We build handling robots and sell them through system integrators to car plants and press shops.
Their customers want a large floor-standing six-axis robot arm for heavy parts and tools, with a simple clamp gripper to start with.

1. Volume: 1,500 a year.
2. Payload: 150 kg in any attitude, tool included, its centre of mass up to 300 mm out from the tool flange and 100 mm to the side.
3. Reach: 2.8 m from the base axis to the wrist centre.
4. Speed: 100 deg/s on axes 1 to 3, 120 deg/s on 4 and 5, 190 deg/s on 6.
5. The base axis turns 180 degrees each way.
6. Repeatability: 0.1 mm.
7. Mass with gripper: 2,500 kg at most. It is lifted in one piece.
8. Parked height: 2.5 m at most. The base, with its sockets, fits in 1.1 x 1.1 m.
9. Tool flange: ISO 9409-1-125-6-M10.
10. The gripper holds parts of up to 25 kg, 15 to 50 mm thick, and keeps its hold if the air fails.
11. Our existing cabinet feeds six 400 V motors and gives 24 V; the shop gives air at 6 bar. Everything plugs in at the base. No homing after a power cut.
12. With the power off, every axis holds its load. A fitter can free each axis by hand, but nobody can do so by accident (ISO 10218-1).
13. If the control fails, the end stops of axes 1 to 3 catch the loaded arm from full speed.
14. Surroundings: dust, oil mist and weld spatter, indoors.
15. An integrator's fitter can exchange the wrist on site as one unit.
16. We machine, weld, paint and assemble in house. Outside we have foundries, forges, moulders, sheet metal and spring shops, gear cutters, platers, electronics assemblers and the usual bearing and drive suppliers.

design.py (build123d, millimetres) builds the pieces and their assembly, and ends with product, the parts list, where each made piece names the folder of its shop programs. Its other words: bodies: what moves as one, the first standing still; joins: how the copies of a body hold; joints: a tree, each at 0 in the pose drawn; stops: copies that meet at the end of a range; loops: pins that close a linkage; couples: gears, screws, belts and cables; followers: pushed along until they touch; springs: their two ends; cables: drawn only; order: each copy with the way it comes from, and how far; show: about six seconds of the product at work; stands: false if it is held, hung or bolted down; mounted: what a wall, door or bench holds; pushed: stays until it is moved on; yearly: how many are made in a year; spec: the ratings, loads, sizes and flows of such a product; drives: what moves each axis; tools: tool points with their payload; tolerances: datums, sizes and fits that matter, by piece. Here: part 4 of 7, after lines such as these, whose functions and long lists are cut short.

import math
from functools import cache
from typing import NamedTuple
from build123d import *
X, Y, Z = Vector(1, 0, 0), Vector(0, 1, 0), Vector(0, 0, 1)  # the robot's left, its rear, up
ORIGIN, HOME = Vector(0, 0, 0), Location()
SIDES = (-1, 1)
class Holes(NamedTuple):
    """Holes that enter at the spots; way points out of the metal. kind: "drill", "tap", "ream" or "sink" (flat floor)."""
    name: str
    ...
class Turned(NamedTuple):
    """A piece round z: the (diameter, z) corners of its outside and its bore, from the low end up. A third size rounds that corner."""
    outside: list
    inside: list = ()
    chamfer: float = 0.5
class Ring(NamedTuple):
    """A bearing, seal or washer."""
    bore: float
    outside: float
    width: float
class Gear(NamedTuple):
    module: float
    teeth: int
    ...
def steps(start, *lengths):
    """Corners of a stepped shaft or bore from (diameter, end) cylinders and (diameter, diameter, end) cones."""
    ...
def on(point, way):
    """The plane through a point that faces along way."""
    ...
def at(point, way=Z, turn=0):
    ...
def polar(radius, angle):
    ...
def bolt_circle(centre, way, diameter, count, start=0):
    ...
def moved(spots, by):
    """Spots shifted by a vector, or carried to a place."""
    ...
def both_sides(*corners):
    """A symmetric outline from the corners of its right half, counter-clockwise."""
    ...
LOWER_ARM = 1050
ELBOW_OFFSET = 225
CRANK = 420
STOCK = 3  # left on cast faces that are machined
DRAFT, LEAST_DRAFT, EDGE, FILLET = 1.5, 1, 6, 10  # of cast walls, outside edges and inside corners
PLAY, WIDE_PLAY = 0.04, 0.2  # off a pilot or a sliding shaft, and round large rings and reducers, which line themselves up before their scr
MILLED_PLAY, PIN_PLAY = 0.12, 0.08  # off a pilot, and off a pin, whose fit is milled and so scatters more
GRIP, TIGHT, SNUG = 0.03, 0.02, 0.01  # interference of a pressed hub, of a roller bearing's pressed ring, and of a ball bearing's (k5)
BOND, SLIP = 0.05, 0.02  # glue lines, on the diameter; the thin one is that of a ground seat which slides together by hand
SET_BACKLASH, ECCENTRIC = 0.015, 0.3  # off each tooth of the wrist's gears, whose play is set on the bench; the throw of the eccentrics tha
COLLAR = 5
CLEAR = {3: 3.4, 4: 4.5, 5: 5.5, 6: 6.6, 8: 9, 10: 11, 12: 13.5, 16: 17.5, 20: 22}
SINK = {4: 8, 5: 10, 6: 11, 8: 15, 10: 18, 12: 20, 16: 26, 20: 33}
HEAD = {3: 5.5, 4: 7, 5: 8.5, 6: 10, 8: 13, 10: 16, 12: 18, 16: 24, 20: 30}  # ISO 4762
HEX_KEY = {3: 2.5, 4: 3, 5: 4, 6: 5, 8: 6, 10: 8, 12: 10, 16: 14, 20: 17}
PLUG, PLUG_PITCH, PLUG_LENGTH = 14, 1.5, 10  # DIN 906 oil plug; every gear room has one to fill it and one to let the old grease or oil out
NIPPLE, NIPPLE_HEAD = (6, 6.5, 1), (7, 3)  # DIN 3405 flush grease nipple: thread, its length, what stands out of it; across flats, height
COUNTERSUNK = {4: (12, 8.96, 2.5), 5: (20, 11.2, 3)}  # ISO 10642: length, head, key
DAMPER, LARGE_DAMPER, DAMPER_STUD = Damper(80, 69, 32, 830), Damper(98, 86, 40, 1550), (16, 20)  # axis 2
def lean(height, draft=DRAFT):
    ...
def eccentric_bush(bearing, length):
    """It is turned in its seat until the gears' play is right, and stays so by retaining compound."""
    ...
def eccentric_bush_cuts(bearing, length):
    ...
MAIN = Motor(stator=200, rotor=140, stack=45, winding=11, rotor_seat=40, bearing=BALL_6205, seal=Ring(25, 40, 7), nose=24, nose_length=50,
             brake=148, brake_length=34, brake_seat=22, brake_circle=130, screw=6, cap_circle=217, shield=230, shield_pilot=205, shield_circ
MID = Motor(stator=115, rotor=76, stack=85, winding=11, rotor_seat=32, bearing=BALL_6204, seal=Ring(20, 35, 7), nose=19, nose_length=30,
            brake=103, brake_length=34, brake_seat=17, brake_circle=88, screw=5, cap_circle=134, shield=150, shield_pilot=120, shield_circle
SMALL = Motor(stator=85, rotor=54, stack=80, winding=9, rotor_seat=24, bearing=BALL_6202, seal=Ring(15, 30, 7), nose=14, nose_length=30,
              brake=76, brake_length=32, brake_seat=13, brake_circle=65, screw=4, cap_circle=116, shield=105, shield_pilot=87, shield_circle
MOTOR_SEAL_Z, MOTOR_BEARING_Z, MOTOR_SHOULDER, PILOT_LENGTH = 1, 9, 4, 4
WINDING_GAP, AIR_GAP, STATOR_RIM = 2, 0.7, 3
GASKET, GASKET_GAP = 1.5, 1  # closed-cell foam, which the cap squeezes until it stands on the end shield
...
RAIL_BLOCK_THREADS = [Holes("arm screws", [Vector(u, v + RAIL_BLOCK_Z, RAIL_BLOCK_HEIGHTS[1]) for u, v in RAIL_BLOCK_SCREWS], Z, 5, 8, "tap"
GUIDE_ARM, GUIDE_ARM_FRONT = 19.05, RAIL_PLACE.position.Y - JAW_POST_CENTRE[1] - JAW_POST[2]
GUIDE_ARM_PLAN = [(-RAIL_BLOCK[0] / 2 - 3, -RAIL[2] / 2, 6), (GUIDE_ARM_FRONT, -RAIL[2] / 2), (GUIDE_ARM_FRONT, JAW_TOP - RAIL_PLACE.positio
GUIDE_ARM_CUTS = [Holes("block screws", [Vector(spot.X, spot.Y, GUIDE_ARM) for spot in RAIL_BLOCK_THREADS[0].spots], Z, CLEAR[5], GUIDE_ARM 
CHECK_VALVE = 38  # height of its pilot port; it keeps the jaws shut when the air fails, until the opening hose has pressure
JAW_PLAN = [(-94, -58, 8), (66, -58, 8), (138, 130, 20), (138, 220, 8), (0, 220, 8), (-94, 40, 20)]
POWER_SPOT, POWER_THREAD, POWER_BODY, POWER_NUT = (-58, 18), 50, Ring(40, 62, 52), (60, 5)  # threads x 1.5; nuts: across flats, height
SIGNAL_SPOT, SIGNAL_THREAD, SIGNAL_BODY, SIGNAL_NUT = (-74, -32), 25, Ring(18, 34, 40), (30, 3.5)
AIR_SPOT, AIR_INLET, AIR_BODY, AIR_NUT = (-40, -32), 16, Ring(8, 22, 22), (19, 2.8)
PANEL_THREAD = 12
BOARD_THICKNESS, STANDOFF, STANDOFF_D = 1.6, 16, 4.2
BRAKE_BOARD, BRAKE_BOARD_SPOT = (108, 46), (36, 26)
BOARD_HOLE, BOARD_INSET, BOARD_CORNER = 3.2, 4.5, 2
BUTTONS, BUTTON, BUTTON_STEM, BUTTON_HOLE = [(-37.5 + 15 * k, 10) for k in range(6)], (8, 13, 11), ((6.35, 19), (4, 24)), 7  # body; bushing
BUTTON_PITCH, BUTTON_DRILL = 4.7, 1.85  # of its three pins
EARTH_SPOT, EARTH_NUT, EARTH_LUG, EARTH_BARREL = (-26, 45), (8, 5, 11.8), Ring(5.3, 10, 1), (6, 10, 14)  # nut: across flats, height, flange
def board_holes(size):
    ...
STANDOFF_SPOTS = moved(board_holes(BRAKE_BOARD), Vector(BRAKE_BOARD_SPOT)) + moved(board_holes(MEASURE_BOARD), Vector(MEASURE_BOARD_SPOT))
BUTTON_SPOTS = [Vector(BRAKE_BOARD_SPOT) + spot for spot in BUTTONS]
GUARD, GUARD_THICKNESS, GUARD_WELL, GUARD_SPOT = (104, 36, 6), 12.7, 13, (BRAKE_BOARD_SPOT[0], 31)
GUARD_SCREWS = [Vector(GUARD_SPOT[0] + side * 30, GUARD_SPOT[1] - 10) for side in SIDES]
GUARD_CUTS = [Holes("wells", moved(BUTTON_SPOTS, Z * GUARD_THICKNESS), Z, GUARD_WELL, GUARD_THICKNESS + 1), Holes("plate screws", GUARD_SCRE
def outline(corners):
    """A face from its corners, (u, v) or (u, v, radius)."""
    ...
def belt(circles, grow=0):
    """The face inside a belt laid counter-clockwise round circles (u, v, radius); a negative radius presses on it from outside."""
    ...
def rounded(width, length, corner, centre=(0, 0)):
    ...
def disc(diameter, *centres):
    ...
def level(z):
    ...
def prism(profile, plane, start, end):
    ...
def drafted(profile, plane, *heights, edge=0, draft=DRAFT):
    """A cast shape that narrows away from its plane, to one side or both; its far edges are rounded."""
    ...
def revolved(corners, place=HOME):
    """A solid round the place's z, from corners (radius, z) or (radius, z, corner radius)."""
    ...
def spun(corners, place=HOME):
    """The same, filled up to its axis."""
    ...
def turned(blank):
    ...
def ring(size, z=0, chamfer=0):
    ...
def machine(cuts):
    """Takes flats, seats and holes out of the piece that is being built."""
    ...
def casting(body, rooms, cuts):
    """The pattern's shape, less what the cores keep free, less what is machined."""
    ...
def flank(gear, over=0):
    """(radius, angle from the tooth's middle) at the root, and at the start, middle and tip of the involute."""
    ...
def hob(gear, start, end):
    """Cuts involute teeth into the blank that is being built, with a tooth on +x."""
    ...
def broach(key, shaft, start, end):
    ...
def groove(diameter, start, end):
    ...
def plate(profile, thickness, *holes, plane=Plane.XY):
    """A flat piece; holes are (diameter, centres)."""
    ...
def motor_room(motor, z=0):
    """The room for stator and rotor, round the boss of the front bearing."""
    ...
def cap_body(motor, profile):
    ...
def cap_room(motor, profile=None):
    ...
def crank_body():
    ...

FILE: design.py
def crank_rooms():
    """The fork, in which the rod swings, and the pocket in the hub."""
    eye, shank = ROD_SLOT
    edge = lambda along: (CRANK + along, (along - shank / math.cos(math.radians(ROD_SWING))) / math.tan(math.radians(ROD_SWING)))
    slot = [(CRANK - eye, -CRANK_HUB), (CRANK + eye, -CRANK_HUB), (*edge(eye), FILLET), edge(CRANK), (FORK_FLOOR[0][0], edge(CRANK)[1]), *((*corner, FILLET) for corner in FORK_FLOOR)]
    radius, floor = HUB_POCKET[0] / 2, HUB_POCKET[1]
    return [prism(outline(slot), Plane.YZ, -FORK_INSIDE, FORK_INSIDE), spun([(radius, CRANK_PLAN[0][0] - STOCK), (radius, floor, 2 * FILLET)], at(ORIGIN, X))]


@cache
def make_crank():
    return casting(crank_body(), crank_rooms(), CRANK_CUTS)


@cache
def parallel_rod_body():
    face, (flute, depth) = ROD_EYE_FACE + STOCK, ROD_FLUTE
    with BuildPart() as body:
        add(drafted(rounded(ROD_DEPTH, LOWER_ARM, 0, (0, LOWER_ARM / 2)), Plane.YZ, ROD_WIDTH, -ROD_WIDTH, edge=EDGE))
        for z in (0, LOWER_ARM):
            add(drafted(disc(2 * ROD_EYE, (0, z)), Plane.YZ, face, -face, edge=3))
        for side in SIDES:
            add(drafted(rounded(flute, LOWER_ARM - 3 * ROD_EYE, flute / 2, (0, LOWER_ARM / 2)), Plane.YZ.offset(side * ROD_WIDTH), -side * depth, edge=4, draft=FILLET), mode=Mode.SUBTRACT)
            for z in (0, LOWER_ARM):
                add(drafted(disc(ROD_BALL - 2, (0, z)), Plane.YZ.offset(side * face), -side * face, draft=3), mode=Mode.SUBTRACT)
    return body.part


@cache
def make_parallel_rod():
    return casting(parallel_rod_body(), [], ROD_CUTS)


@cache
def counterweight_body():
    face, pad = WEIGHT_WIDTH / 2 - STOCK, WEIGHT_WIDTH / 2 + STOCK
    with BuildPart() as body:
        add(drafted(outline(WEIGHT_ELEVATION), Plane.YZ, face, -face, edge=FILLET))
        for side in SIDES:
            for spot in WEIGHT_SCREWS:
                add(drafted(disc(WEIGHT_PAD, spot), Plane.YZ.offset(side * (face - FILLET)), side * (pad - face + FILLET), draft=FILLET))
            add(drafted(disc(WEIGHT_EYE[2], WEIGHT_EYE[:2]), Plane.YZ.offset(side * face), -side * face, draft=3), mode=Mode.SUBTRACT)
    return body.part


@cache
def make_counterweight():
    return casting(counterweight_body(), [], WEIGHT_CUTS)


def case_outline(grow=0):
    """The gear case of axis 4, seen from behind."""
    return belt([(centre.X, -centre.Z, radius) for centre, radius in (CASE_LOBES[0], CASE_LOBES[2], CASE_LOBES[1])], grow)


@cache
def upper_arm_housing_body():
    behind, reach = on(ORIGIN, Y), 2 * MOTOR4_DISTANCE
    ridge = CASE_FRONT - 2 * STOCK - 1  # the front wall falls back from the parting
    plan = both_sides((0, ridge), (reach, ridge + lean(reach, LEAST_DRAFT)), (reach, reach))
    with BuildPart() as body:
        add(prism(case_outline(), behind, ridge - 1, HOUSING_REAR + STOCK))
        fillet(body.edges().group_by(Axis.Y)[0], FILLET)
        add(prism(outline(plan), Plane.XY, 0, reach), mode=Mode.INTERSECT)
        add(spun(BARREL, at(AXIS4, Y)))
        add(drafted(belt(BARREL_RIB), Plane.YZ, BARREL_RIB_X, -BARREL_RIB_X, edge=EDGE))
        add(drafted(belt(LUG_ELEVATION), Plane.YZ, LUG_FACE + STOCK, -LUG_FACE - STOCK, edge=3))
        add(drafted(belt(LEVER_ELEVATION), Plane.YZ, FORK_FACE + STOCK, -FORK_FACE - STOCK, edge=3))
    return body.part


@cache
def upper_arm_housing_rooms():
    behind, bore = on(ORIGIN, Y), BARREL_ROOM / 2
    with BuildPart() as room:
        add(prism(case_outline(-CASE_WALL), behind, CASE_FLOOR, HOUSING_REAR + 2 * STOCK))
        fillet(room.edges().group_by(Axis.Y)[0], 4)
        add(prism(disc(REAR_BEARING.outside + 30), on(AXIS4, Y), BARREL_ROOM_END, REAR_BEARING_Y + REAR_CUP + 2 + STOCK), mode=Mode.SUBTRACT)
        add(prism(disc(COUNTER_BUSH_SEAT + 20), on(COUNTER, Y), BARREL_ROOM_END, COUNTER_BEARINGS_Y[0] + COUNTER_BEARING.width + STOCK), mode=Mode.SUBTRACT)
        add(spun([(FRONT_BEARING.outside / 2 - STOCK, HOUSING_FRONT - 2 * STOCK), (FRONT_BEARING.outside / 2 - STOCK, FRONT_BEARING_Y - STOCK), (bore, FRONT_BEARING_Y - STOCK),
                  (bore, BARREL_ROOM_END, FILLET), (REAR_WALL_BORE / 2, BARREL_ROOM_END), (REAR_WALL_BORE / 2, HOUSING_REAR)], at(AXIS4, Y)))
        add(prism(disc(MOTOR4_WAY), on(MOTOR4, Y), CASE_FRONT - FILLET, HOUSING_REAR))
    return [room.part, prism(outline(LUG_SLOT), Plane.YZ, -FORK_INSIDE, FORK_INSIDE)]


@cache
def make_upper_arm_housing():
    return casting(upper_arm_housing_body(), upper_arm_housing_rooms(), HOUSING_CUTS)


@cache
def gear_cover_body():
    rim = HOUSING_REAR - STOCK
    return drafted(case_outline(), on(Y * rim, Y), COVER_TOP - rim, edge=EDGE)


def gear_cover_rooms():
    rim = HOUSING_REAR - STOCK - 1
    with BuildPart() as room:
        add(drafted(case_outline(1 - CASE_WALL), on(Y * rim, Y), COVER_CEILING - rim, edge=3))
        add(prism(disc(REAR_WALL_BORE + 2), on(AXIS4, Y), rim, COVER_TOP + 1))
        add(ring(Ring(OUTBOARD_BEARING.outside - 2 * STOCK, OUTBOARD_BOSS, COVER_CEILING - rim), rim + 1).moved(at(MOTOR4, Y)), mode=Mode.SUBTRACT)
    return [room.part]


@cache
def make_gear_cover():
    return casting(gear_cover_body(), gear_cover_rooms(), GEAR_COVER_CUTS)


def cable_cap_body():
    rim, band = COVER_TOP - STOCK, COVER_TOP + CABLE_CAP_GRIP
    return spun([(CABLE_CAP, rim), (CABLE_CAP - lean(band - rim), band, 4), (CABLE_CAP_DOME, band, 3), (CABLE_CAP_DOME - lean(CABLE_CAP_TOP - band), CABLE_CAP_TOP, 30)], at(AXIS4, Y))


def cable_cap_rooms():
    inside, (width, height) = CABLE_CAP_DOME - CABLE_CAP_WALL - 1, CABLE_NOTCH
    with BuildPart() as room:
        add(spun([(inside, COVER_TOP - 2 * STOCK), (inside, CABLE_CAP_TOP - CABLE_CAP_WALL, 24)], at(AXIS4, Y)))
        add(prism(outline(both_sides((width / 2, COVER_TOP - 2 * STOCK), (width / 2, COVER_TOP + height, FILLET))), Plane.XY, ELBOW_OFFSET - CABLE_CAP - STOCK, ELBOW_OFFSET))
    return [room.part]


@cache
def make_cable_cap():
    return casting(cable_cap_body(), cable_cap_rooms(), CABLE_CAP_CUTS)


@cache
def forearm_body():
    journal, land, back = FRONT_BEARING.bore / 2 + STOCK, FRONT_SEAL.bore / 2 + STOCK, FOREARM_END + WRIST_FLANGE_WIDTH
    start, end = FOREARM_BAND
    band = [(forearm_radius(start), start - FILLET, FILLET), (forearm_radius(start) + FOREARM_BAND_HEIGHT, start, FILLET),
            (forearm_radius(end) + FOREARM_BAND_HEIGHT, end, FILLET), (forearm_radius(end), end + FILLET, FILLET)]
    with BuildPart() as body:
        add(spun([(WRIST_PILOT / 2 + STOCK, FOREARM_END - 6 - STOCK), (WRIST_PILOT / 2 + STOCK, FOREARM_END - STOCK), (WRIST_FLANGE / 2, FOREARM_END - STOCK), (WRIST_FLANGE / 2, back, 2),
                  (forearm_radius(back), back, 3), *band, (FOREARM_RADII[0], HOUSING_FRONT - 1), (land, HOUSING_FRONT), (land, FOREARM_SHOULDER + 1),
                  (journal, FOREARM_SHOULDER + 2 * STOCK), (journal, TUBE_END + STOCK)], at(ORIGIN, Y)))
        add(drafted(rounded(VALVE_PAD_WIDTH + 2 * lean(VALVE_PAD, FILLET), VALVE_BOX[1] + 2 * lean(VALVE_PAD, FILLET), 3 * FILLET, (0, VALVE_Y)), Plane.XY, VALVE_PAD, draft=FILLET))
        add(drafted(rounded(*FOREARM_PAD, FOREARM_PAD_SPOT), Plane.YZ, FOREARM_PAD_X, -FOREARM_PAD_X, edge=3))
    return body.part


def forearm_rooms():
    front, rear = (radius - FOREARM_WALL for radius in FOREARM_RADII[::-1])
    return [spun([(front, FOREARM_END - 6 - 2 * STOCK), (rear, HOUSING_FRONT - 40, 2 * FILLET), (FOREARM_BORE / 2, FOREARM_SHOULDER - 12, FILLET),
                  (FOREARM_BORE / 2, TUBE_END + 2 * STOCK)], at(ORIGIN, Y))]


@cache
def make_forearm():
    return casting(forearm_body(), forearm_rooms(), FOREARM_CUTS)


def wrist_side(side, grow=0):
    circles = [(y, 0, radius) for y, radius in WRIST_SIDES[side]]
    return belt([*circles, circles[1]], grow)


@cache
def wrist_housing_body():
    face = WRIST_FACE + STOCK
    with BuildPart() as body:
        for x, circles in WRIST_FAIRING.items():
            with BuildSketch(Plane.YZ.offset(x)):
                add(belt(circles))
        loft(ruled=True)
        add([drafted(wrist_side(side, lean(face)), Plane.YZ, side * face) for side in SIDES])
        add(spun(WRIST_NECK, at(ORIGIN, Y)))
        for spot in WRIST_TOOLING:
            add(drafted(disc(2 * WRIST_TOOLING_BOSS, spot), Plane.YZ, WRIST_TOOLING_X, -WRIST_TOOLING_X, edge=3))
        for side in SIDES:
            add(drafted(wrist_side(side, -WRIST_RIM), Plane.YZ.offset(side * face), side * (WRIST_FLOOR - face), edge=1.5), mode=Mode.SUBTRACT)
    return body.part


@cache
def wrist_housing_rooms():
    with BuildPart() as fork:
        add(prism(disc(2 * THROAT), Plane.YZ, -FORK_GAP, FORK_GAP))
        add(prism(outline([*WRIST_FLARE, *((y, -z) for y, z in WRIST_FLARE[::-1])]), Plane.YZ, -FORK_GAP, FORK_GAP))
        add(prism(disc(TILT_SEAL.outside - 2 * STOCK), Plane.YZ, -WRIST_FLOOR - 1, WRIST_FLOOR + 1))
    with BuildPart() as drive:
        seat, bore = PINION_BEARING.outside / 2 - STOCK, WRIST_PILOT / 2 - STOCK
        add(spun([(BEVEL_WAY / 2, -WRIST_FLOOR - 1), (BEVEL_WAY / 2, BEVEL_ROOM[0][1]), *BEVEL_ROOM, (seat, BEVEL_ROOM[-1][1]), (seat, WRIST_FLOOR + 1)], at(Y * BEVEL_Y, X)))
        add(spun([(MOTOR5_WAY / 2, BEVEL_Y), (MOTOR5_WAY / 2, GEARHEAD_Y + STOCK), (bore, GEARHEAD_Y + STOCK), (bore, WRIST_JOINT + 2 * STOCK)], at(ORIGIN, Y)))
        add(prism(rounded(*WHEEL_SLOT), on(ORIGIN, Y), BEVEL_Y, GEARHEAD_Y - GEARHEAD_PILOT[1]))
        add(prism(rounded(*CABLE_PORT, (CABLE_PORT_Y, 0)), Plane.YZ, -WRIST_FLOOR - 1, -WRIST_FLOOR + 6))
        add(prism(outline(CABLE_WAY), Plane.XY, -CABLE_PORT[1] / 2, CABLE_PORT[1] / 2))
    return [fork.part, drive.part]


@cache
def make_wrist_housing():
    return casting(wrist_housing_body(), wrist_housing_rooms(), WRIST_CUTS)


@cache
def wrist_cover_body(side):
    parting = Plane.YZ.offset(side * (WRIST_FACE - STOCK))
    with BuildPart() as body:
        add(drafted(wrist_side(side, 1.5), parting, side * (WRIST_COVER + STOCK), edge=1.5))
        add(drafted(disc(WRIST_COVER_CAP), parting, side * (WRIST_COVER_CAP_HEIGHT + STOCK), edge=4, draft=FILLET))
        add(drafted(disc(WRIST_COVER_DIMPLE[0]), Plane.YZ.offset(side * (WRIST_FACE + WRIST_COVER_CAP_HEIGHT)), -side * WRIST_COVER_DIMPLE[1], draft=45), mode=Mode.SUBTRACT)
        if side < 0:
            add(drafted(disc(GUIDE_EYE_PAD[0], (GUIDE_EYE_SPOT.Y, GUIDE_EYE_SPOT.Z)), Plane.YZ.offset(-WRIST_FACE - WRIST_COVER), -GUIDE_EYE_PAD[1] - STOCK, draft=3))
    return body.part


@cache
def make_wrist_cover(side):
    return casting(wrist_cover_body(side), [], wrist_cover_cuts(side))


@cache
def tilt_housing_body():
    length, width, corner = TILT_HEAD
    top, (nose_end, nose_start) = MOTOR6_Z + SMALL.back + STOCK, TILT_NOSE_Z
    head = both_sides((0, -width / 2 - 1), (length / 2, 1 - width / 2, corner), (length / 2, width / 2 - 1, corner), (0, width / 2 + 1))
    with BuildPart() as body:
        add(prism(outline(head), Plane.XY, 0, top))
        add(prism(outline(both_sides((0, 1), (length, 2 * TILT_HEAD_Z), (length, length))), Plane.XZ, -width, width), mode=Mode.INTERSECT)
        add(spun([(TILT_NOSE, nose_end - STOCK), (TILT_NOSE, nose_start, 2 * FILLET), (TILT_BARREL, TILT_WAIST_Z, 3 * FILLET), (TILT_BARREL, top)]))
        add(drafted(disc(2 * TILT_BOSS_RADIUS), Plane.YZ, TILT_BOSS + STOCK, -TILT_BOSS - STOCK))
        add(drafted(belt(TILT_WEB), Plane.YZ, TILT_WEB_X, -TILT_WEB_X, edge=FILLET))
    return body.part


def tilt_housing_rooms():
    return [motor_room(SMALL, MOTOR6_Z), spun(TILT_ROOM)]


@cache
def make_tilt_housing():
    return casting(tilt_housing_body(), tilt_housing_rooms(), TILT_CUTS)


def tilt_cap_body():
    return cap_body(SMALL, rounded(*TILT_HEAD))


def tilt_cap_rooms():
    return [cap_room(SMALL).fuse(cap_room(SMALL, rounded(*TILT_CAP_SLOT)))]


@cache
def make_tilt_cap():
    return casting(tilt_cap_body(), tilt_cap_rooms(), TILT_CAP_CUTS)


def column(rows, wall=0):
    with BuildPart() as solid:
        for z, x, y, width, depth in rows:
            with BuildSketch(level(z)):
                add(rounded(width - 2 * wall, depth - 2 * wall, min(FILLET - wall / 2, width / 3), (x, y)))
        loft(ruled=True)
    return solid.part


def bracket_cove():
    low = COLUMN_COVE[-1][0]
    with BuildPart() as cove:
        add(column(COLUMN_COVE))
        for screw in BRACKET_SCREWS:
            add(drafted(disc(SINK[10] + 6, (screw.X, screw.Y)), level(low), 2 * STOCK - BRACKET_PLATE_THICKNESS - low), mode=Mode.SUBTRACT)
    return cove.part


@cache
def gripper_bracket_body():
    foot = COLUMN_ROWS[-1]
    with BuildPart() as body:
        add(drafted(rounded(*BRACKET_PLATE, (0, BRACKET_PLATE_Y)), level(STOCK), -BRACKET_PLATE_THICKNESS - STOCK, edge=3))
        add(drafted(disc(FLANGE_RECESS.outside + 2 * STOCK), level(STOCK), BRACKET_PILOT))
        add(bracket_cove())
        add(column([*COLUMN_ROWS[:-1], (foot[0] - STOCK, *foot[1:])]))
        add(column(BRACKET_RIB))
    return body.part


def gripper_bracket_rooms():
    front = Vector(COLUMN_ROWS[1][1], 0, COLUMN_WINDOW_Z)
    with BuildPart() as room:
        add(column(COLUMN_ROWS, COLUMN_WALL))
        split(bisect_by=level(COLUMN_FLOOR), keep=Keep.TOP)
        add(prism(disc(COLUMN_MOUTH), Plane.XY, -BRACKET_PLATE_THICKNESS, BRACKET_PILOT + 2 * STOCK))
        add(prism(rounded(*COLUMN_WINDOW), on(front, -Y), 0, COLUMN_ROWS[0][4] / 2))
    return [room.part]


@cache
def make_gripper_bracket():
    return casting(gripper_bracket_body(), gripper_bracket_rooms(), BRACKET_CUTS)


# ============================================================ turned and toothed pieces


def machined(blank, cuts=()):
    with BuildPart() as piece:
        add(turned(blank))
        machine(cuts)
    return piece.part


@cache
def make_motor_shaft(motor):
    return machined(motor_shaft(motor), motor_shaft_cuts(motor))


@cache
def make_end_shield(motor):
    return machined(end_shield(motor), end_shield_cuts(motor))


@cache
def make_base_pinion():
    with BuildPart() as pinion:
        add(turned(PINION1_BLANK))
        hob(PINION1, *PINION1_Z[:2])
        broach(KEY[MAIN], MAIN.nose, PINION1_Z[0], PINION1_Z[2])
    return pinion.part


@cache
def make_cable_tube():
    return machined(CABLE_TUBE, CABLE_TUBE_CUTS)


@cache
def make_stop_pin():
    return machined(STOP_PIN_BLANK, STOP_PIN_CUTS)


@cache
def make_rod_pin():
    return machined(ROD_PIN, ROD_PIN_CUTS)


@cache
def make_rod_sleeve():
    return machined(ROD_SLEEVE)


@cache
def make_elbow_shaft():
    return machined(ELBOW_SHAFT, ELBOW_SHAFT_CUTS)


@cache
def make_elbow_cap():
    return machined(ELBOW_CAP, ELBOW_CAP_CUTS)


@cache
def make_balancer_pin():
    return machined(BALANCER_PIN, BALANCER_PIN_CUTS)


@cache
def make_balancer_head():
    return machined(CAN_HEAD, CAN_HEAD_CUTS)


@cache
def make_balancer_foot():
    with BuildPart() as foot:
        add(turned(CAN_FOOT))
        groove(*CLAMP_GROOVE)
    return foot.part


@cache
def make_piston():
    return machined(PISTON)


@cache
def make_rod_plug():
    return machined(ROD_PLUG)


@cache
def make_guide_bush():
    return machined(GUIDE_BUSH, GUIDE_CUTS)


@cache
def make_guide_ring():
    return machined(GUIDE_RING_BLANK)

@cache
def make_tube_shaft():
    return machined(TUBE_SHAFT, TUBE_SHAFT_CUTS)


@cache
def make_roll_wheel():
    with BuildPart() as wheel:
        add(turned(WHEEL4_BLANK))
        hob(WHEEL4, *SECOND_STAGE_Y)
        machine(WHEEL4_CUTS)
    return wheel.part


@cache
def make_countershaft():
    with BuildPart() as shaft:
        add(turned(COUNTERSHAFT))
        hob(PINION4, *PINION4_TEETH)
        machine(COUNTERSHAFT_CUTS)
    return shaft.part


@cache
def make_countershaft_bush():
    with BuildPart() as bush:
        add(machined(COUNTER_BUSH_BLANK, COUNTER_BUSH_CUTS))
        add(prism(hexagon(TIE_BAR + TIE_BAR_PLAY), Plane.XY, -BUSH_FLOOR - BUSH_NECK[1], 0), mode=Mode.SUBTRACT)
    return bush.part


@cache
def make_counter_wheel():
    with BuildPart() as wheel:
        add(turned(COUNTER_WHEEL_BLANK))
        hob(COUNTER_WHEEL, *FIRST_STAGE_Y)
        broach(COUNTER_KEY, COUNTER_SEAT, *COUNTER_HUB)
    return wheel.part


@cache
def make_roll_pinion():
    with BuildPart() as pinion:
        add(turned(MOTOR4_PINION_BLANK))
        hob(MOTOR4_PINION, *MOTOR4_TEETH)
        machine(MOTOR4_PINION_CUTS)
    return pinion.part


@cache
def make_trunnion():
    return machined(TRUNNION, TRUNNION_CUTS)


@cache
def make_tilt_gear():
    with BuildPart() as gear:
        add(turned(RIM_BLANK))
        hob(RIM, *TEETH_X)
        machine(RIM_CUTS)
    return gear.part


@cache
def make_idler():
    with BuildPart() as gear:
        add(turned(IDLER_BLANK))
        hob(IDLER, *PINION5_TEETH)
    return gear.part


@cache
def make_idler_pin():
    return machined(IDLER_PIN_BLANK, IDLER_PIN_CUTS)


@cache
def make_idler_clamp():
    return machined(IDLER_CLAMP, [IDLER_CLAMP_HOLES])


@cache
def make_bevel_shaft():
    with BuildPart() as shaft:
        add(turned(BEVEL_SHAFT))
        hob(PINION5, *PINION5_TEETH)
        machine(BEVEL_SHAFT_CUTS)
    return shaft.part


@cache
def make_eccentric_bush(bearing, length):
    return machined(eccentric_bush(bearing, length), eccentric_bush_cuts(bearing, length))


@cache
def make_bevel_spacer():
    return machined(BEVEL_SPACER)


@cache
def make_tool_flange():
    return machined(FLANGE_BLANK, FLANGE_CUTS)


# ============================================================ tube, plate and sheet


def tube(outside, bore, start, end):
    with BuildPart() as piece:
        with BuildSketch(level(start)):
            Circle(outside / 2)
            Circle(bore / 2, mode=Mode.SUBTRACT)
        extrude(amount=end - start)
    return piece.part


def box_tube(size, start, end, centre=(0, 0), cuts=()):
    width, depth, wall, corner = size
    with BuildPart() as piece:
        with BuildSketch(level(start)):
            with Locations(centre):
                RectangleRounded(width, depth, corner)
                RectangleRounded(width - 2 * wall, depth - 2 * wall, corner - wall, mode=Mode.SUBTRACT)
        extrude(amount=end - start)
        machine(cuts)
    return piece.part


@cache
def make_balancer_tube():
    return tube(CAN, CAN - 2 * CAN_WALL, *CAN_TUBE)


@cache
def make_guide_tube():
    with BuildPart() as guide:
        add(tube(GUIDE, GUIDE_BORE, GUIDE_START, GUIDE_END))
        machine(GUIDE_CUTS)
    return guide.part


@cache
def make_pull_rod():
    return tube(PULL_ROD, PULL_ROD_BORE, PULL_ROD_START, PULL_ROD_END)


@cache
def make_spring(name):
    wire, outside, _, _ = SPRINGS[name]
    return tube(outside, outside - 2 * wire, 0, SPRING_ENDS[1] - SPRING_ENDS[0])


def balancer_lug_outline():
    return belt([(-CAN_LUG_FOOT, CAN_ENDS[1], 0), (CAN_LUG_FOOT, CAN_ENDS[1], 0), (0, BALANCER_CLOSED, CAN_LUG)])


@cache
def make_balancer_lug():
    with BuildPart() as lug:
        add(prism(balancer_lug_outline(), Plane.YZ, -CAN_LUG_THICKNESS / 2, CAN_LUG_THICKNESS / 2))
        add(prism(disc(EYE_PIERCED, (0, BALANCER_CLOSED)), Plane.YZ, -CAN_LUG_THICKNESS, CAN_LUG_THICKNESS), mode=Mode.SUBTRACT)
        machine(CAN_LUG_CUTS)
    return lug.part


def balancer_eye_outline():
    top = SWIVEL_Z - SWIVEL_SPACER.width
    return belt([(0, 0, EYE_RADIUS), (EYE_TANG, top, 0), (-EYE_TANG, top, 0)])


@cache
def make_balancer_eye():
    with BuildPart() as eye:
        add(prism(balancer_eye_outline(), Plane.YZ, -EYE_THICKNESS / 2, EYE_THICKNESS / 2))
        add(prism(disc(EYE_PIERCED), Plane.YZ, -EYE_THICKNESS, EYE_THICKNESS), mode=Mode.SUBTRACT)
        machine(ROD_EYE_CUTS)
    return eye.part


def membrane_top(edge):
    """The upper face of the hat, (radius, z, corner), from the axis out to the edge."""
    inner, outer = MEMBRANE_WALL
    return [(0, MEMBRANE_CROWN), (inner, MEMBRANE_CROWN, MEMBRANE_BEND), (outer, MAIN_BEARING_Z, MEMBRANE_BEND + MEMBRANE), (edge, MAIN_BEARING_Z)]


def membrane_underside(edge):
    inner, outer = MEMBRANE_WALL
    shift = MEMBRANE * math.tan(math.atan2(MAIN_BEARING_Z - MEMBRANE_CROWN, outer - inner) / 2)
    return [(0, CROWN), (inner + shift, CROWN, MEMBRANE_BEND + MEMBRANE), (outer + shift, NECK_TOP, MEMBRANE_BEND), (edge, NECK_TOP)]


@cache
def make_membrane():
    with BuildPart() as hat:
        add(revolved(membrane_underside(MEMBRANE_BRIM / 2) + membrane_top(MEMBRANE_BRIM / 2)[::-1]))
        machine(MEMBRANE_CUTS)
    return hat.part


@cache
def make_pocket_tube():
    return box_tube(POCKET_TUBE, POCKET_PLATE[2], POCKET_PLATE[2] + POCKET_LENGTH)


@cache
def make_pocket_plate():
    return plate(rounded(*POCKET_PLATE[:2], FILLET), POCKET_PLATE[2], (CLEAR[16], POCKET_SCREWS))


@cache
def make_lock_plate():
    width, length, thickness = LOCK_PLATE
    return plate(rounded(width, length, 4, (-LOCK_FLAT - 0.2 - width / 2, 0)), thickness, (CLEAR[8], LOCK_SCREWS))


@cache
def make_eye_washer():
    return plate(disc(END_WASHER.outside), END_WASHER.width, (END_WASHER.bore, [ORIGIN]))


@cache
def make_gasket(name):
    motor, size = GASKETS[name]
    return plate(rounded(*size) if size[1:] else disc(*size), GASKET, *gasket_holes(motor))


@cache
def make_tie_bar():
    return prism(hexagon(TIE_BAR), Plane.XY, *TIE_BAR_Y)


@cache
def make_setting_lever():
    with BuildSketch() as face:
        with BuildLine(mode=Mode.PRIVATE) as middle:
            CenterArc(ORIGIN, LEVER_REACH, -LEVER_SWING, 2 * LEVER_SWING)
        add(belt([(0, 0, LEVER_HUB), *((*polar(LEVER_REACH, side * LEVER_SWING), LEVER_RIM) for side in SIDES)]))
        SlotArc(middle.line.edge(), 2 * LEVER_RIM)
        add(outline([(0, 0), *(polar(LEVER_REACH, angle) for angle in (-LEVER_SWING, 0, LEVER_SWING))]))
        SlotArc(middle.line.edge(), CLEAR[6], mode=Mode.SUBTRACT)
        RegularPolygon((TIE_BAR + WIDE_PLAY) / 2, 6, major_radius=False, rotation=-LEVER_TURN, mode=Mode.SUBTRACT)
    return plate(face.sketch, LEVER)


@cache
def make_bearing_retainer():
    return plate(disc(RETAINER.outside), RETAINER.width, (RETAINER.bore, [ORIGIN]), (CLEAR[6], RETAINER_SCREWS))


@cache
def make_support_clamp_ring():
    return plate(disc(SUPPORT_CLAMP.outside), SUPPORT_CLAMP.width, (SUPPORT_CLAMP.bore, [ORIGIN]), (CLEAR[6], SUPPORT_CLAMP_HOLES.spots))


def socket_plate_outline():
    low, high = SOCKET_PLATE_SCREWS
    return belt([(*low, 8), *((*spot, 19) for spot in SOCKET_SPOTS[SMALL]), (*high, 8), (low[0], 0, 12)])


@cache
def make_socket_plate():
    with BuildPart() as piece:
        add(plate(socket_plate_outline(), SOCKET_PLATE))
        machine(SOCKET_PLATE_CUTS)
    return piece.part


@cache
def make_connector_plate():
    return plate(rounded(*PLATE), PLATE_THICKNESS, (CLEAR[5], PLATE_SCREWS), (POWER_THREAD + 0.4, [POWER_SPOT]), (SIGNAL_THREAD + 0.4, [SIGNAL_SPOT]),
                 (AIR_INLET + 0.4, [AIR_SPOT]), (STANDOFF_D, STANDOFF_SPOTS), (BUTTON_HOLE, BUTTON_SPOTS), (CLEAR[5], [EARTH_SPOT]), (CLEAR[4], GUARD_SCREWS))


@cache
def make_button_guard():
    with BuildPart() as guard:
        add(plate(rounded(*GUARD, GUARD_SPOT), GUARD_THICKNESS))
        machine(GUARD_CUTS)
    return guard.part


@cache
def make_board(size):
    pins = [(BUTTON_DRILL, [(x, y + k * BUTTON_PITCH) for x, y in BUTTONS for k in (-1, 0, 1)])] if size == BRAKE_BOARD else []
    return plate(rounded(*size, BOARD_CORNER), BOARD_THICKNESS, (BOARD_HOLE, board_holes(size)), *pins)


@cache
def make_cylinder_shelf():
    return plate(outline(SHELF_PLAN), SHELF, (CLEAR[8], SHELF_SCREWS), (CYLINDER_STUD[0] + 0.5, CYLINDERS))


@cache
def make_carriage_tube():
    return box_tube(CARRIAGE, *CARRIAGE_Z, CARRIAGE_CENTRE, [CARRIAGE_WINDOW])


@cache
def make_carriage_sole():
    return plate(rounded(*CARRIAGE_PLATE, CARRIAGE_CENTRE), CARRIAGE_PLATE_THICKNESS)


@cache
def make_carriage_top():
    with BuildPart() as top:
        add(make_carriage_sole())
        machine(CARRIAGE_TOP_CUTS)
    return top.part


def rail_pad_outline():
    return rounded(RAIL_PAD[0], RAIL[2], 4)


@cache
def make_rail_pad():
    with BuildPart() as pad:
        add(plate(rail_pad_outline(), RAIL_PAD[1]))
        machine(RAIL_PAD_CUTS)
    return pad.part


@cache
def make_guide_arm():
    with BuildPart() as arm:
        add(plate(outline(GUIDE_ARM_PLAN), GUIDE_ARM))
        machine(GUIDE_ARM_CUTS)
    return arm.part


@cache
def make_jaw_pad():
    return plate(rounded(*CARRIAGE_PLATE, CARRIAGE_CENTRE), PAD_THICKNESS)


@cache
def make_jaw_post():
    width, depth, wall = JAW_POST
    with BuildPart() as post:
        with BuildSketch(level(JAW_BOTTOM)):
            with Locations(JAW_POST_CENTRE):
                Rectangle(width, depth, align=(Align.CENTER, Align.MIN))
                with Locations((0, wall)):
                    Rectangle(width - 2 * wall, depth, align=(Align.CENTER, Align.MIN), mode=Mode.SUBTRACT)
        extrude(amount=JAW_TOP - JAW_BOTTOM)
    return post.part


@cache
def make_jaw_gusset():
    return plate(outline(GUSSET_PLAN), GUSSET)


@cache
def make_jaw_cap():
    return plate(outline(JAW_CAP_PLAN), JAW_CAP, (CLEAR[8], JAW_SCREWS))


@cache
def make_jaw_plate():
    return plate(outline(JAW_PLAN), JAW_PLATE, (JAW_ACCESS, JAW_SCREWS))


# ============================================================ bought parts, drawn to their catalogue sizes


def hexagon(across_flats):
    with BuildSketch() as sketch:
        RegularPolygon(across_flats / 2, 6, major_radius=False)
    return sketch.sketch


@cache
def make_screw(d, length):
    with BuildPart() as screw:
        add(turned(Turned(steps(-length, (d, 0), (HEAD[d], d)), chamfer=d / 12)))
        add(prism(hexagon(HEX_KEY[d]), Plane.XY, 0.45 * d, d), mode=Mode.SUBTRACT)
    return screw.part


@cache
def make_draw_screw():
    d, length, across_flats, head = DRAW_SCREW
    with BuildPart() as screw:
        add(turned(Turned(steps(-length, (d, 0), (across_flats - 2, 1)), chamfer=d / 12)))
        add(prism(hexagon(across_flats), Plane.XY, 0, head))
    return screw.part


@cache
def make_countersunk_screw(d):
    length, head, hex_key = COUNTERSUNK[d]
    with BuildPart() as screw:
        add(turned(Turned(steps(-length, (d, (d - head) / 2), (d, head, 0)))))
        add(prism(hexagon(hex_key), Plane.XY, -0.44 * d, 0), mode=Mode.SUBTRACT)
    return screw.part


@cache
def make_oil_plug():
    with BuildPart() as plug:
        add(turned(Turned(steps(-PLUG_LENGTH, (PLUG, 0)), chamfer=0.9)))
        add(prism(hexagon(PLUG / 2), Plane.XY, -PLUG_LENGTH / 2, 0), mode=Mode.SUBTRACT)
    return plug.part


@cache
def make_grease_nipple():
    (d, length, proud), (across_flats, height) = NIPPLE, NIPPLE_HEAD
    with BuildPart() as nipple:
        add(turned(Turned(steps(proud - length, (d, proud)))))
        add(prism(hexagon(across_flats), Plane.XY, proud, proud + height))
        add(spun([(1, proud + height / 2), (d / 2 - 0.5, proud + height)]), mode=Mode.SUBTRACT)
    return nipple.part


@cache
def make_nut(d, across_flats, height):
    return plate(hexagon(across_flats), height, (d, [ORIGIN]))


@cache
def make_earth_nut():
    across_flats, height, flange = EARTH_NUT
    with BuildPart() as nut:
        add(make_nut(5, across_flats, height))
        add(ring(Ring(5, flange, 1)))
    return nut.part


@cache
def make_dowel(d, length, over=SNUG):
    """Of tolerance m6, unless it is an oversize one."""
    return turned(Turned(steps(0, (d + over, length)), chamfer=d / 12))


@cache
def make_diamond_pin():
    """Its shank is always tight in an H7 hole, so that it can't turn; its head bears on two lands, which face along x."""
    (land, waist), middle = DIAMOND, DOWEL_LENGTH / 2
    with BuildPart() as pin:
        add(turned(Turned(steps(0, (DOWEL + TIGHT, middle), (DOWEL - SLIP, DOWEL_LENGTH)), chamfer=DOWEL / 12)))
        with BuildSketch(level(middle)):
            Circle(DOWEL)
            add(outline(both_sides((0, -waist / 2), (DOWEL / 2, -land / 2), (DOWEL / 2 + 1, 0), (DOWEL / 2, land / 2), (0, waist / 2))), mode=Mode.SUBTRACT)
        extrude(amount=middle, mode=Mode.SUBTRACT)
    return pin.part


@cache
def make_stop_axle():
    with BuildPart() as axle:
        add(make_dowel(STOP_AXLE, STOP_AXLE_LENGTH, GRIP))
        machine([Holes("puller's thread", [ORIGIN], -Z, 8, 16, "tap")])
    return axle.part


@cache
def make_spring_pin(length):
    """ISO 8752, as it sits in its hole: it runs down -z, and its slot faces -y."""
    wall, taper, slot = SPRING_PIN
    with BuildPart() as pin:
        with Locations((0, 0, -length / 2)):
            Cylinder(CROSS_PIN / 2, length)
            chamfer(pin.edges().filter_by(GeomType.CIRCLE), taper, wall / 2)
            Cylinder(CROSS_PIN / 2 - wall, length, mode=Mode.SUBTRACT)
        with Locations((0, -CROSS_PIN / 2, -length / 2)):
            Box(slot, CROSS_PIN, length, mode=Mode.SUBTRACT)
    return pin.part


@cache
def make_core_plug():
    diameter, length, wall = CORE_PLUG
    return turned(Turned(steps(-length, (diameter - 0.12, 0)), steps(wall - length, (diameter - 2 * wall, 0)), 0.3))


@cache
def make_o_ring(size):
    with BuildPart() as o_ring:
        Torus((size.bore - size.cord) / 2, size.cord / 2)
    return o_ring.part


@cache
def make_cable_clip(size):
    """Band and liner as one, drawn shut."""
    with BuildSketch() as side:
        add(disc(2 * size.height, (0, size.height)))
        add(rounded(size.end, 2 * size.band, 0, (size.end / 2, size.band)))
        add(disc(size.bundle, (0, size.height)), mode=Mode.SUBTRACT)
    with BuildPart() as clip:
        add(prism(side.sketch, Plane.XZ, -size.width / 2, size.width / 2))
        add(prism(disc(CLEAR[size.screw[0]], (size.reach, 0)), Plane.XY, 0, 2 * size.band), mode=Mode.SUBTRACT)
    return clip.part


@cache
def make_coupling():
    """Plug and socket, mated, along y."""
    (diameter, length), (ring_d, ring_length), tail = COUPLING, COUPLING_RING, COUPLING_TAIL
    half = [(diameter / 2, ring_length / 2), (diameter / 2, length / 2 - tail), (diameter / 3, length / 2)]
    return spun([*((radius, -z) for radius, z in half[::-1]), (ring_d / 2, -ring_length / 2), (ring_d / 2, ring_length / 2), *half], at(ORIGIN, Y))


@cache
def make_hose_guide():
    """An eye bolt, whose ring lies across y."""
    (thread, length), (collar, height), (eye, wire) = GUIDE_EYE_SHANK, GUIDE_EYE_COLLAR, GUIDE_EYE
    with BuildPart() as bolt:
        add(turned(Turned(steps(-length, (thread, 0), (collar, height)))))
        with Locations(at(Z * GUIDE_EYE_HEIGHT, Y)):
            Torus((eye + wire) / 2, wire / 2)
    return bolt.part


@cache
def make_trunnion_bush():
    """It grips both leads, and its mouth is rounded for them."""
    (grip, length), outside = TRUNNION_BUSH, TRUNNION_BORE + 0.4
    return revolved([(grip / 2, -length, 1), (outside / 2, -length, 0.5), (outside / 2, 0), (outside / 2 + 3, 0), (outside / 2 + 3, 2, 1), (grip / 2, 2, 8)])


@cache
def make_drain_nipple():
    (across_flats, height), (tail, length, bore) = DRAIN_HEXAGON, DRAIN_TAIL
    with BuildPart() as nipple:
        add(prism(hexagon(across_flats), Plane.XY, 0, height))
        add(turned(Turned(steps(-PLUG_LENGTH, (PLUG, 0), (tail, height + length)))))
        add(prism(disc(bore), Plane.XY, -PLUG_LENGTH, height + length), mode=Mode.SUBTRACT)
    return nipple.part


@cache
def make_cable_bush():
    width, height = CABLE_NOTCH
    with BuildSketch() as face:
        add(outline(both_sides((width / 2 + 0.3, COVER_TOP), (width / 2 + 0.3, COVER_TOP + height + 0.3, FILLET))))
        add(rounded(*CABLE_BUSH, (0, COVER_TOP + height / 2)), mode=Mode.SUBTRACT)
    return prism(face.sketch, Plane.XY, *CABLE_BUSH_Z)

@cache
def make_air_fitting(*arms):
    """A push-in elbow or tee, whose tubes enter along x."""
    (thread, _, length), (body, height, reach, hose) = AIR_PORT, AIR_FITTING
    across = on(Z * height, X)
    with BuildPart() as fitting:
        add(turned(Turned(steps(-length, (thread, 0), (body - 2, height + body / 2 + 1)))))
        add(prism(hexagon(body), Plane.XY, 0, 5))
        for arm in arms:
            add(prism(disc(body - 1), across, 0, arm * reach))
        for arm in arms:
            add(prism(disc(hose), across, 0, arm * reach), mode=Mode.SUBTRACT)
        add(prism(disc(hose - 2), Plane.XY, -length, height + 1), mode=Mode.SUBTRACT)
    return fitting.part


@cache
def make_check_valve():
    body, height, _, hose = AIR_FITTING
    with BuildPart() as valve:
        add(make_air_fitting(-1, 1))
        add(turned(Turned(steps(height + body / 2, (body, CHECK_VALVE)), steps(CHECK_VALVE - 10, (hose, CHECK_VALVE)))))
    return valve.part


def rail_section(gap=0):
    """With a ball groove along each side."""
    half, top = RAIL[0] / 2 + gap, RAIL[1] + gap
    return outline(both_sides((half, 0), (half, 7), (half - 3, 10), (half, 13), (half, top)))


@cache
def make_guide_rail():
    with BuildPart() as rail:
        add(prism(rail_section(), Plane.XZ, -RAIL[2] / 2, RAIL[2] / 2))
        machine([Holes("screw heads", moved(RAIL_SCREWS, Z * RAIL[1]), Z, *RAIL_SINK, "sink"), Holes("screw holes", moved(RAIL_SCREWS, Z * RAIL[1]), Z, 6, RAIL[1] + 1)])
    return rail.part


@cache
def make_guide_block():
    with BuildPart() as block:
        add(prism(rounded(*RAIL_BLOCK, 1, (0, RAIL_BLOCK_Z)), Plane.XY, *RAIL_BLOCK_HEIGHTS))
        add(prism(rail_section(0.03), Plane.XZ, -RAIL[2], RAIL[2]), mode=Mode.SUBTRACT)
        machine(RAIL_BLOCK_THREADS)
    return block.part


@cache
def make_ring(size):
    return ring(size, chamfer=0.3)


@cache
def make_circlip(size):
    with BuildPart() as clip:
        add(ring(size))
        add(prism(rounded(size.outside, size.outside / 5, 0, (size.outside / 2, 0)), Plane.XY, 0, size.width), mode=Mode.SUBTRACT)
    return clip.part


@cache
def make_lock_nut():
    with BuildPart() as nut:
        add(ring(LOCK_NUT, chamfer=1))
        with PolarLocations(LOCK_NUT.outside / 2, 4):
            Box(6, 7, 2 * LOCK_NUT.width + 2, mode=Mode.SUBTRACT)
    return nut.part


@cache
def make_key(key):
    """It lies along z, on the floor of its seat at x = 0."""
    width, height, length = key
    return prism(rounded(width, length, width / 2), Plane.YZ, 0, height)


def raced_ring(size, race, outer):
    """A bearing's ring. The row of balls or rollers is drawn as a ridge on the inner ring, which runs in a groove of the outer."""
    middle, ridge, side = size.width / 2, size.width / 4, race / 2 + (0.05 if outer else 0)
    track = [(side, 0), (side, middle - ridge), (side + ridge, middle), (side, middle + ridge), (side, size.width)]
    back = (size.outside if outer else size.bore) / 2
    return revolved([*track, (back, size.width, 0.8), (back, 0, 0.8)])


@cache
def make_radial_bearing_ring(size, outer):
    return raced_ring(size, 0.62 * size.bore + 0.38 * size.outside, outer)


@cache
def make_taper_cup(size, cup):
    """Its back lies on z = 0."""
    bore, depth = size.bore / 2, (size.outside - size.bore) / 2
    return revolved([(bore + 0.66 * depth, 0), (size.outside / 2, 0, 1), (size.outside / 2, cup, 0.5), (bore + 0.88 * depth, cup)])


@cache
def make_taper_cone(size, cup):
    """Inner ring, rollers and cage as one; its back lies at the bearing's full width."""
    bore, depth = size.bore / 2, (size.outside - size.bore) / 2
    race = lambda z: (bore + (0.66 + 0.22 * z / cup) * depth - 0.04, z)
    return revolved([(bore, 1.5, 0.5), (bore + 0.3 * depth, 1.5), race(3), race(cup - 1), (bore + 0.5 * depth, size.width), (bore, size.width, 1)])


@cache
def make_support_bearing_ring(outer):
    return raced_ring(SUPPORT_BEARING, SUPPORT_BEARING_RACE, outer)


@cache
def make_main_bearing_ring(outer):
    spots = bolt_circle(ORIGIN, Z, OUTER_CIRCLE, OUTER_SCREWS) if outer else inner_ring_spots(0)
    with BuildPart() as piece:
        add(raced_ring(MAIN_BEARING, MAIN_BEARING_RACE, outer))
        machine([Holes("screws", spots, -Z, CLEAR[12] if outer else 12, MAIN_BEARING.width + 1, "sink"), *([] if outer else [ring_dowels(0, -Z)])])
    return piece.part


@cache
def make_spherical_bearing_ring(outer):
    """About the middle of its ball."""
    half = (ROD_BEARING.width if outer else ROD_BEARING_INNER) / 2
    with BuildPart() as piece:
        add(ring(Ring(ROD_BEARING.bore, ROD_BEARING.outside if outer else ROD_BALL + 2, 2 * half), -half, 0.5))
        if outer:
            Sphere(ROD_BALL / 2 + 0.03, mode=Mode.SUBTRACT)
        else:
            Sphere(ROD_BALL / 2, mode=Mode.INTERSECT)
            add(ring(Ring(ROD_BEARING.bore, ROD_BEARING.bore + 6, 2 * half), -half, 0.5))
    return piece.part


@cache
def make_seal(size):
    """A rotary shaft seal: its back lies on z = 0, its lip on the shaft."""
    bore, outside, width = size.bore / 2, size.outside / 2, size.width
    return revolved([(bore + 1, 0), (outside, 0, 0.4), (outside, width, 0.4), (outside - 2, width), (outside - 2, 2), (bore + 2.6, 2), (bore + 2.2, width - 1),
                     (bore + 0.8, width - 1), (bore, width - 2.2), (bore + 1, width - 4)])


@cache
def make_damper(size):
    (stud, length), bulge = DAMPER_STUD, size.height / 3
    return spun([(stud / 2 - 1, -length), (stud / 2, 1 - length), (stud / 2, 0), (size.end / 2, 0), (size.diameter / 2, bulge, bulge), (size.diameter / 2, 2 * bulge, bulge),
                 (size.end / 2, size.height)])


@cache
def make_stator(motor):
    """The laminated stack, with the heads of its winding at both ends."""
    bore, heads = motor.rotor + 2 * AIR_GAP, motor.stator - 2 * STATOR_RIM - 6
    low, high = motor.stack_start - motor.winding, motor.stack_end + motor.winding
    return turned(Turned(steps(low, (heads, motor.stack_start), (motor.stator, motor.stack_end), (heads, high)),
                         steps(low, (bore + 4, motor.stack_start), (bore, motor.stack_end), (bore + 4, high))))


@cache
def make_rotor(motor):
    return ring(Ring(motor.rotor_seat, motor.rotor, motor.stack), motor.stack_start, 0.5)


def brake_disc(motor, gap=0):
    """Hub and friction disc, grown by a gap."""
    low, high, disc_z = motor.back + 0.2 - gap, motor.brake_end - RESOLVER.width - 0.2 + gap, motor.back + 5
    hub, rim = 2 * motor.brake_seat + 4 * gap, motor.brake_circle - 3 * motor.screw + 4 * gap
    return turned(Turned(steps(low, (hub, disc_z - gap), (rim, disc_z + BRAKE_DISC + gap), (hub, high)), chamfer=0))


@cache
def make_brake(motor):
    with BuildPart() as brake:
        add(turned(Turned(steps(motor.back, (motor.brake, motor.brake_end)),
                          steps(motor.back, (motor.brake_seat + 8, motor.brake_end - RESOLVER.width), (RESOLVER.outside - GRIP, motor.brake_end)))))
        add(brake_disc(motor, 0.3), mode=Mode.SUBTRACT)
        machine([Holes("screw heads", brake_spots(motor, motor.brake_end), Z, HEAD[motor.screw] + 1, motor.brake_length - BRAKE_GRIP[motor.screw], "sink"),
                 Holes("screw holes", brake_spots(motor, motor.brake_end), Z, CLEAR[motor.screw], motor.brake_length + 1),
                 Holes("stator leads", [Vector(*LEAD_SPOT[motor], motor.brake_end)], Z, LEAD_BUSH.bore + 0.6, motor.brake_length + 1)])
    return brake.part


@cache
def make_brake_hub(motor):
    with BuildSketch() as bore:
        Circle(motor.brake_seat / 2 + PLAY / 2)
        split(bisect_by=Plane.YZ.offset(motor.brake_seat * (0.5 - BRAKE_FLAT) + PLAY), keep=Keep.BOTTOM)
    with BuildPart() as hub:
        add(brake_disc(motor))
        add(prism(bore.sketch, Plane.XY, motor.back, motor.brake_end), mode=Mode.SUBTRACT)
    return hub.part


@cache
def make_socket(thread, length, body):
    """A panel socket or bulkhead fitting: its collar stands on z = 0, its thread points to -z."""
    with BuildPart() as socket:
        add(turned(Turned(steps(-length, (thread, 0), (body.outside - 4, body.width)), steps(-length, (body.bore, body.width)), 0.6)))
        with BuildSketch():
            RegularPolygon(body.outside / 2 + 0.5, 6)
            Circle(body.bore / 2, mode=Mode.SUBTRACT)
        extrude(amount=body.width / 4)
    return socket.part


def make_motor_socket(name):
    thread, body = SOCKETS[name]
    return make_socket(thread, CAP_ROOF, body)


@cache
def make_base_socket(thread, body):
    with BuildPart() as socket:
        add(make_socket(thread, PANEL_THREAD, body))
        add(prism(disc(body.bore + 2), Plane.XY, -PANEL_THREAD, body.width / 2))  # the insert that carries the contacts
    return socket.part


@cache
def make_earth_lug():
    barrel, offset, length = EARTH_BARREL
    with BuildPart() as lug:
        add(plate(belt([(0, 0, EARTH_LUG.outside / 2), (0, offset, barrel / 2 + 0.5)]), EARTH_LUG.width, (EARTH_LUG.bore, [ORIGIN])))
        add(prism(disc(barrel, (0, offset)), Plane.XY, 0, length))
    return lug.part


@cache
def make_base_reducer_case():
    with BuildPart() as case:
        pilot = R1_PILOT - WIDE_PLAY
        add(turned(Turned(steps(R1_BOTTOM, (R1_BODY, R1_FLANGE_Z[0]), (R1_FLANGE, R1_FLANGE_Z[1]), *R1_RING.grooved(pilot), (pilot, R1_PILOT_TOP), (R1_BODY, R1_TOP)),
                          steps(R1_BOTTOM, (R1_OUTPUT + 0.2, R1_TOP)))))
        machine([Holes("flange screws", bolt_circle(Z * R1_FLANGE_Z[0], -Z, R1_CIRCLE, R1_SCREWS, 15), -Z, CLEAR[12], R1_FLANGE_Z[1] - R1_FLANGE_Z[0] + 1, "sink")])
    return case.part


@cache
def make_base_reducer_output():
    with BuildPart() as output:
        bore = steps(MEMBRANE_CROWN, (R1_BORE, R1_PILOT_TOP), (CENTRE_GEAR_HUB + 2 * COLLAR + 0.1, R1_PILOT_TOP + COLLAR + 0.1), (CENTRE_GEAR_HUB + 0.1, R1_TOP))
        add(turned(Turned(steps(MEMBRANE_CROWN, (R1_OUTPUT, R1_TOP)), bore, 1)))
        machine(R1_THREADS)
    return output.part


@cache
def make_centre_gear():
    with BuildPart() as gear:
        add(turned(Turned(steps(R1_PILOT_TOP + 0.05, (CENTRE_GEAR_HUB + 2 * COLLAR, R1_PILOT_TOP + COLLAR + 0.05), (CENTRE_GEAR_HUB, CENTRE_GEAR_Z[0]),
                                (CENTRE_GEAR.tip, CENTRE_GEAR_Z[1])), steps(R1_PILOT_TOP + 0.05, (R1_BORE, CENTRE_GEAR_Z[1])))))
        hob(CENTRE_GEAR, *CENTRE_GEAR_Z)
    return gear.part


@cache
def make_shoulder_reducer_case():
    start, end = RV_FLANGE_Z
    with BuildPart() as case:
        spigot = SHOULDER_SPIGOT - SLIP
        add(turned(Turned(steps(RV_START, (RV_CASE - WIDE_PLAY, start), (RV_FLANGE, end), *RV_RING.grooved(spigot), (spigot, end + 8)), steps(RV_START, (RV_CARRIER + 0.2, end + 8)))))
        machine([Holes("flange screws", bolt_circle(Z * end, Z, SHOULDER_CIRCLE, SHOULDER_SCREWS, 15), Z, CLEAR[12], end - start + 1, "sink")])
    return case.part


@cache
def make_shoulder_reducer_carrier():
    with BuildPart() as carrier:
        add(turned(Turned(steps(-RV_SPIGOT_LENGTH, (RV_SPIGOT - MILLED_PLAY, 0), (RV_CARRIER, RV_CARRIER_END)), input_bore(*RV_INPUT, RV_CARRIER_END), 1)))
        machine([Holes("screw heads", carrier_spots(Z * RV_CARRIER_END, Z), Z, SINK[16], RV_CARRIER_END - RV_GRIP, "sink"),
                 Holes("screw holes", carrier_spots(Z * RV_GRIP, Z), Z, CLEAR[16], RV_GRIP + 1, "sink"), *RV_THREADS])
    return carrier.part


def input_bore(diameter, start, end):
    return steps(start - 0.05, (diameter + 2 * COLLAR + 0.1, start + COLLAR + 0.05), (diameter + 0.1, end))


def input_gear(motor, diameter, start, end):
    """A reducer's input gear, along the motor that is keyed into it."""
    with BuildPart() as gear:
        add(turned(Turned(steps(start, (diameter + 2 * COLLAR, start + COLLAR), (diameter, end)), steps(-motor.nose_length - 2, (motor.nose + PLAY, end)))))
        broach(KEY[motor], motor.nose, -motor.nose_length - 2, end)
    return gear.part


@cache
def make_shoulder_reducer_input():
    return input_gear(MAIN, RV_INPUT[0], EAR_FACE + RV_INPUT[1] - MOTOR_X, EAR_FACE + RV_END - MOTOR_X)


@cache
def make_wrist_reducer_input():
    return input_gear(SMALL, R6_INPUT, R6_INPUT_END - MOTOR6_Z, -6)


@cache
def make_wrist_reducer_case():
    _, underside, top = R6_Z
    with BuildPart() as case:
        add(turned(Turned(steps(underside, (R6_FLANGE, TILT_NOSE_Z[0]), *R6_RING.grooved(R6_PILOT - PLAY), (R6_PILOT - PLAY, TILT_NOSE_Z[0] + 12), (R6_BODY, top)),
                          steps(underside, (R6_CARRIER + 0.2, top)))))
        machine([Holes("flange screws", bolt_circle(Z * underside, -Z, R6_CIRCLE, 12, 15), -Z, CLEAR[6], TILT_NOSE_Z[0] - underside + 1, "sink")])
    return case.part


@cache
def make_wrist_reducer_output():
    face, underside, top = R6_Z
    with BuildPart() as output:
        add(turned(Turned(steps(face - 6, (R6_SPIGOT - PLAY, face), (R6_OUTPUT, underside - 0.1), (R6_CARRIER, top)), input_bore(R6_INPUT, R6_INPUT_END, top), 0.8)))
        machine(R6_THREADS)
    return output.part


def bevel_gear(teeth, mate, shift, hub, bore):
    """A straight bevel gear round z whose cones meet at the origin. hub: its (radius, z) corners behind the teeth; bore: those that close the section."""
    cone = math.degrees(math.atan2(teeth, mate))
    distance = BEVEL_MODULE * math.hypot(teeth, mate) / 2
    virtual, inward = Gear(BEVEL_MODULE, teeth / math.cos(math.radians(cone)), shift, 2 * SET_BACKLASH), 1 - BEVEL_FACE / distance
    along, outward = Z.rotate(Axis.Y, cone), X.rotate(Axis.Y, cone)
    points = flank(virtual)
    half = [(virtual.root / 2 - 0.5, points[0][1]), *points[1:]]
    root = along * distance + outward * (virtual.root / 2 - virtual.radius)
    with BuildPart() as tooth:
        for share in (1, inward):
            with BuildSketch(Plane(along * distance * share, x_dir=outward, z_dir=along)):
                with BuildLine():
                    sides = [[(Vector(polar(radius, side * angle)) - X * virtual.radius) * share for radius, angle in half] for side in SIDES]
                    for side in sides:
                        Line(*side[:2])
                        ThreePointArc(*side[1:])
                    Line(sides[0][0], sides[1][0])
                    Line(sides[0][-1], sides[1][-1])
                make_face()
        loft(ruled=True)
    rim = [(point.X, point.Z) for point in (root * inward - along * 0.3, root + along * 0.3)]
    with BuildPart() as gear:
        add(revolved([*rim, *hub, *bore]))
        with PolarLocations(0, teeth):
            add(tooth.part)
    return gear.part


@cache
def make_bevel_pinion():
    """It points from the apex back to the gearhead, whose output takes its shank."""
    face, (shank, length) = MOTOR5_Y + GEARHEAD_FRONT - BEVEL_Y, BEVEL_SHANK
    with BuildPart() as pinion:
        add(bevel_gear(*BEVEL_TEETH, BEVEL_SHIFT, [(shank / 2 + 8, face), ((shank + GRIP) / 2, face), ((shank + GRIP) / 2, face + length, 0.8)],
                       [(0, face + length), (0, BEVEL_TEETH[1] * BEVEL_MODULE / 2 - BEVEL_FACE + 3)]))
        machine([key_seat(BEVEL_SHANK_KEY, shank, face + length / 2)])
    return pinion.part


@cache
def make_bevel_wheel():
    (back, front), (web_back, web_front) = ((-x for x in ends) for ends in (BEVEL_HUB_X, BEVEL_WEB_X))
    rim, hub, bore = BEVEL_TEETH[1] * BEVEL_MODULE / 2, BEVEL_HUB / 2, BEVEL_SEAT / 2
    with BuildPart() as wheel:
        add(bevel_gear(*BEVEL_TEETH[::-1], -BEVEL_SHIFT, [(rim - 10, web_back - 3), (hub, web_back), (hub, back)],
                       [(bore, back), (bore, front), (hub, front), (hub, web_front), (rim - BEVEL_FACE - 2, web_front)]))
        broach(BEVEL_KEY, BEVEL_SEAT, front, back)
    return wheel.part


@cache
def make_gearhead_case():
    (flange, thick), (pilot, length), recess = GEARHEAD_FLANGE, GEARHEAD_PILOT, -PILOT_LENGTH - 1
    with BuildPart() as case:
        add(turned(Turned(steps(GEARHEAD_FRONT, (GEARHEAD, -thick - length), *GEARHEAD_RING.grooved(pilot - PIN_PLAY), (pilot - PIN_PLAY, -thick), (flange, 0)),
                          steps(GEARHEAD_FRONT, (GEARHEAD_OUTPUT + 0.2, recess), (MID_PILOT, 0)))))
        machine([Holes("screw heads", moved(GEARHEAD_HOLES, Z * (thick - GEARHEAD_GRIP)), Z, SINK[6], thick - GEARHEAD_GRIP, "sink"),
                 Holes("flange screws", GEARHEAD_HOLES, Z, CLEAR[6], GEARHEAD_GRIP + 1, "sink"), *GEARHEAD_THREADS])
    return case.part


@cache
def make_gearhead_output():
    (shank, length), (start, hub), end = BEVEL_SHANK, SUN_ENDS, -PILOT_LENGTH - 2
    with BuildPart() as output:
        add(turned(Turned(steps(GEARHEAD_FRONT, (GEARHEAD_OUTPUT, end)), steps(start - 0.5, (SUN + 0.5, hub - 0.5), (PINION_HUB + 2, end)))))
        machine([Holes("pinion's seat", [Z * GEARHEAD_FRONT], -Z, shank, length + 0.5, "sink")])
        broach(BEVEL_SHANK_KEY, shank, GEARHEAD_FRONT, GEARHEAD_FRONT + length)
    return output.part


@cache
def make_gearhead_sun():
    return machined(Turned(steps(SUN_ENDS[0], (SUN, SUN_ENDS[1]), (PINION_HUB, -3)), steps(PINION_BORE_END, (MID.nose + SLIP, -3))), MOTOR4_PINION_CUTS)
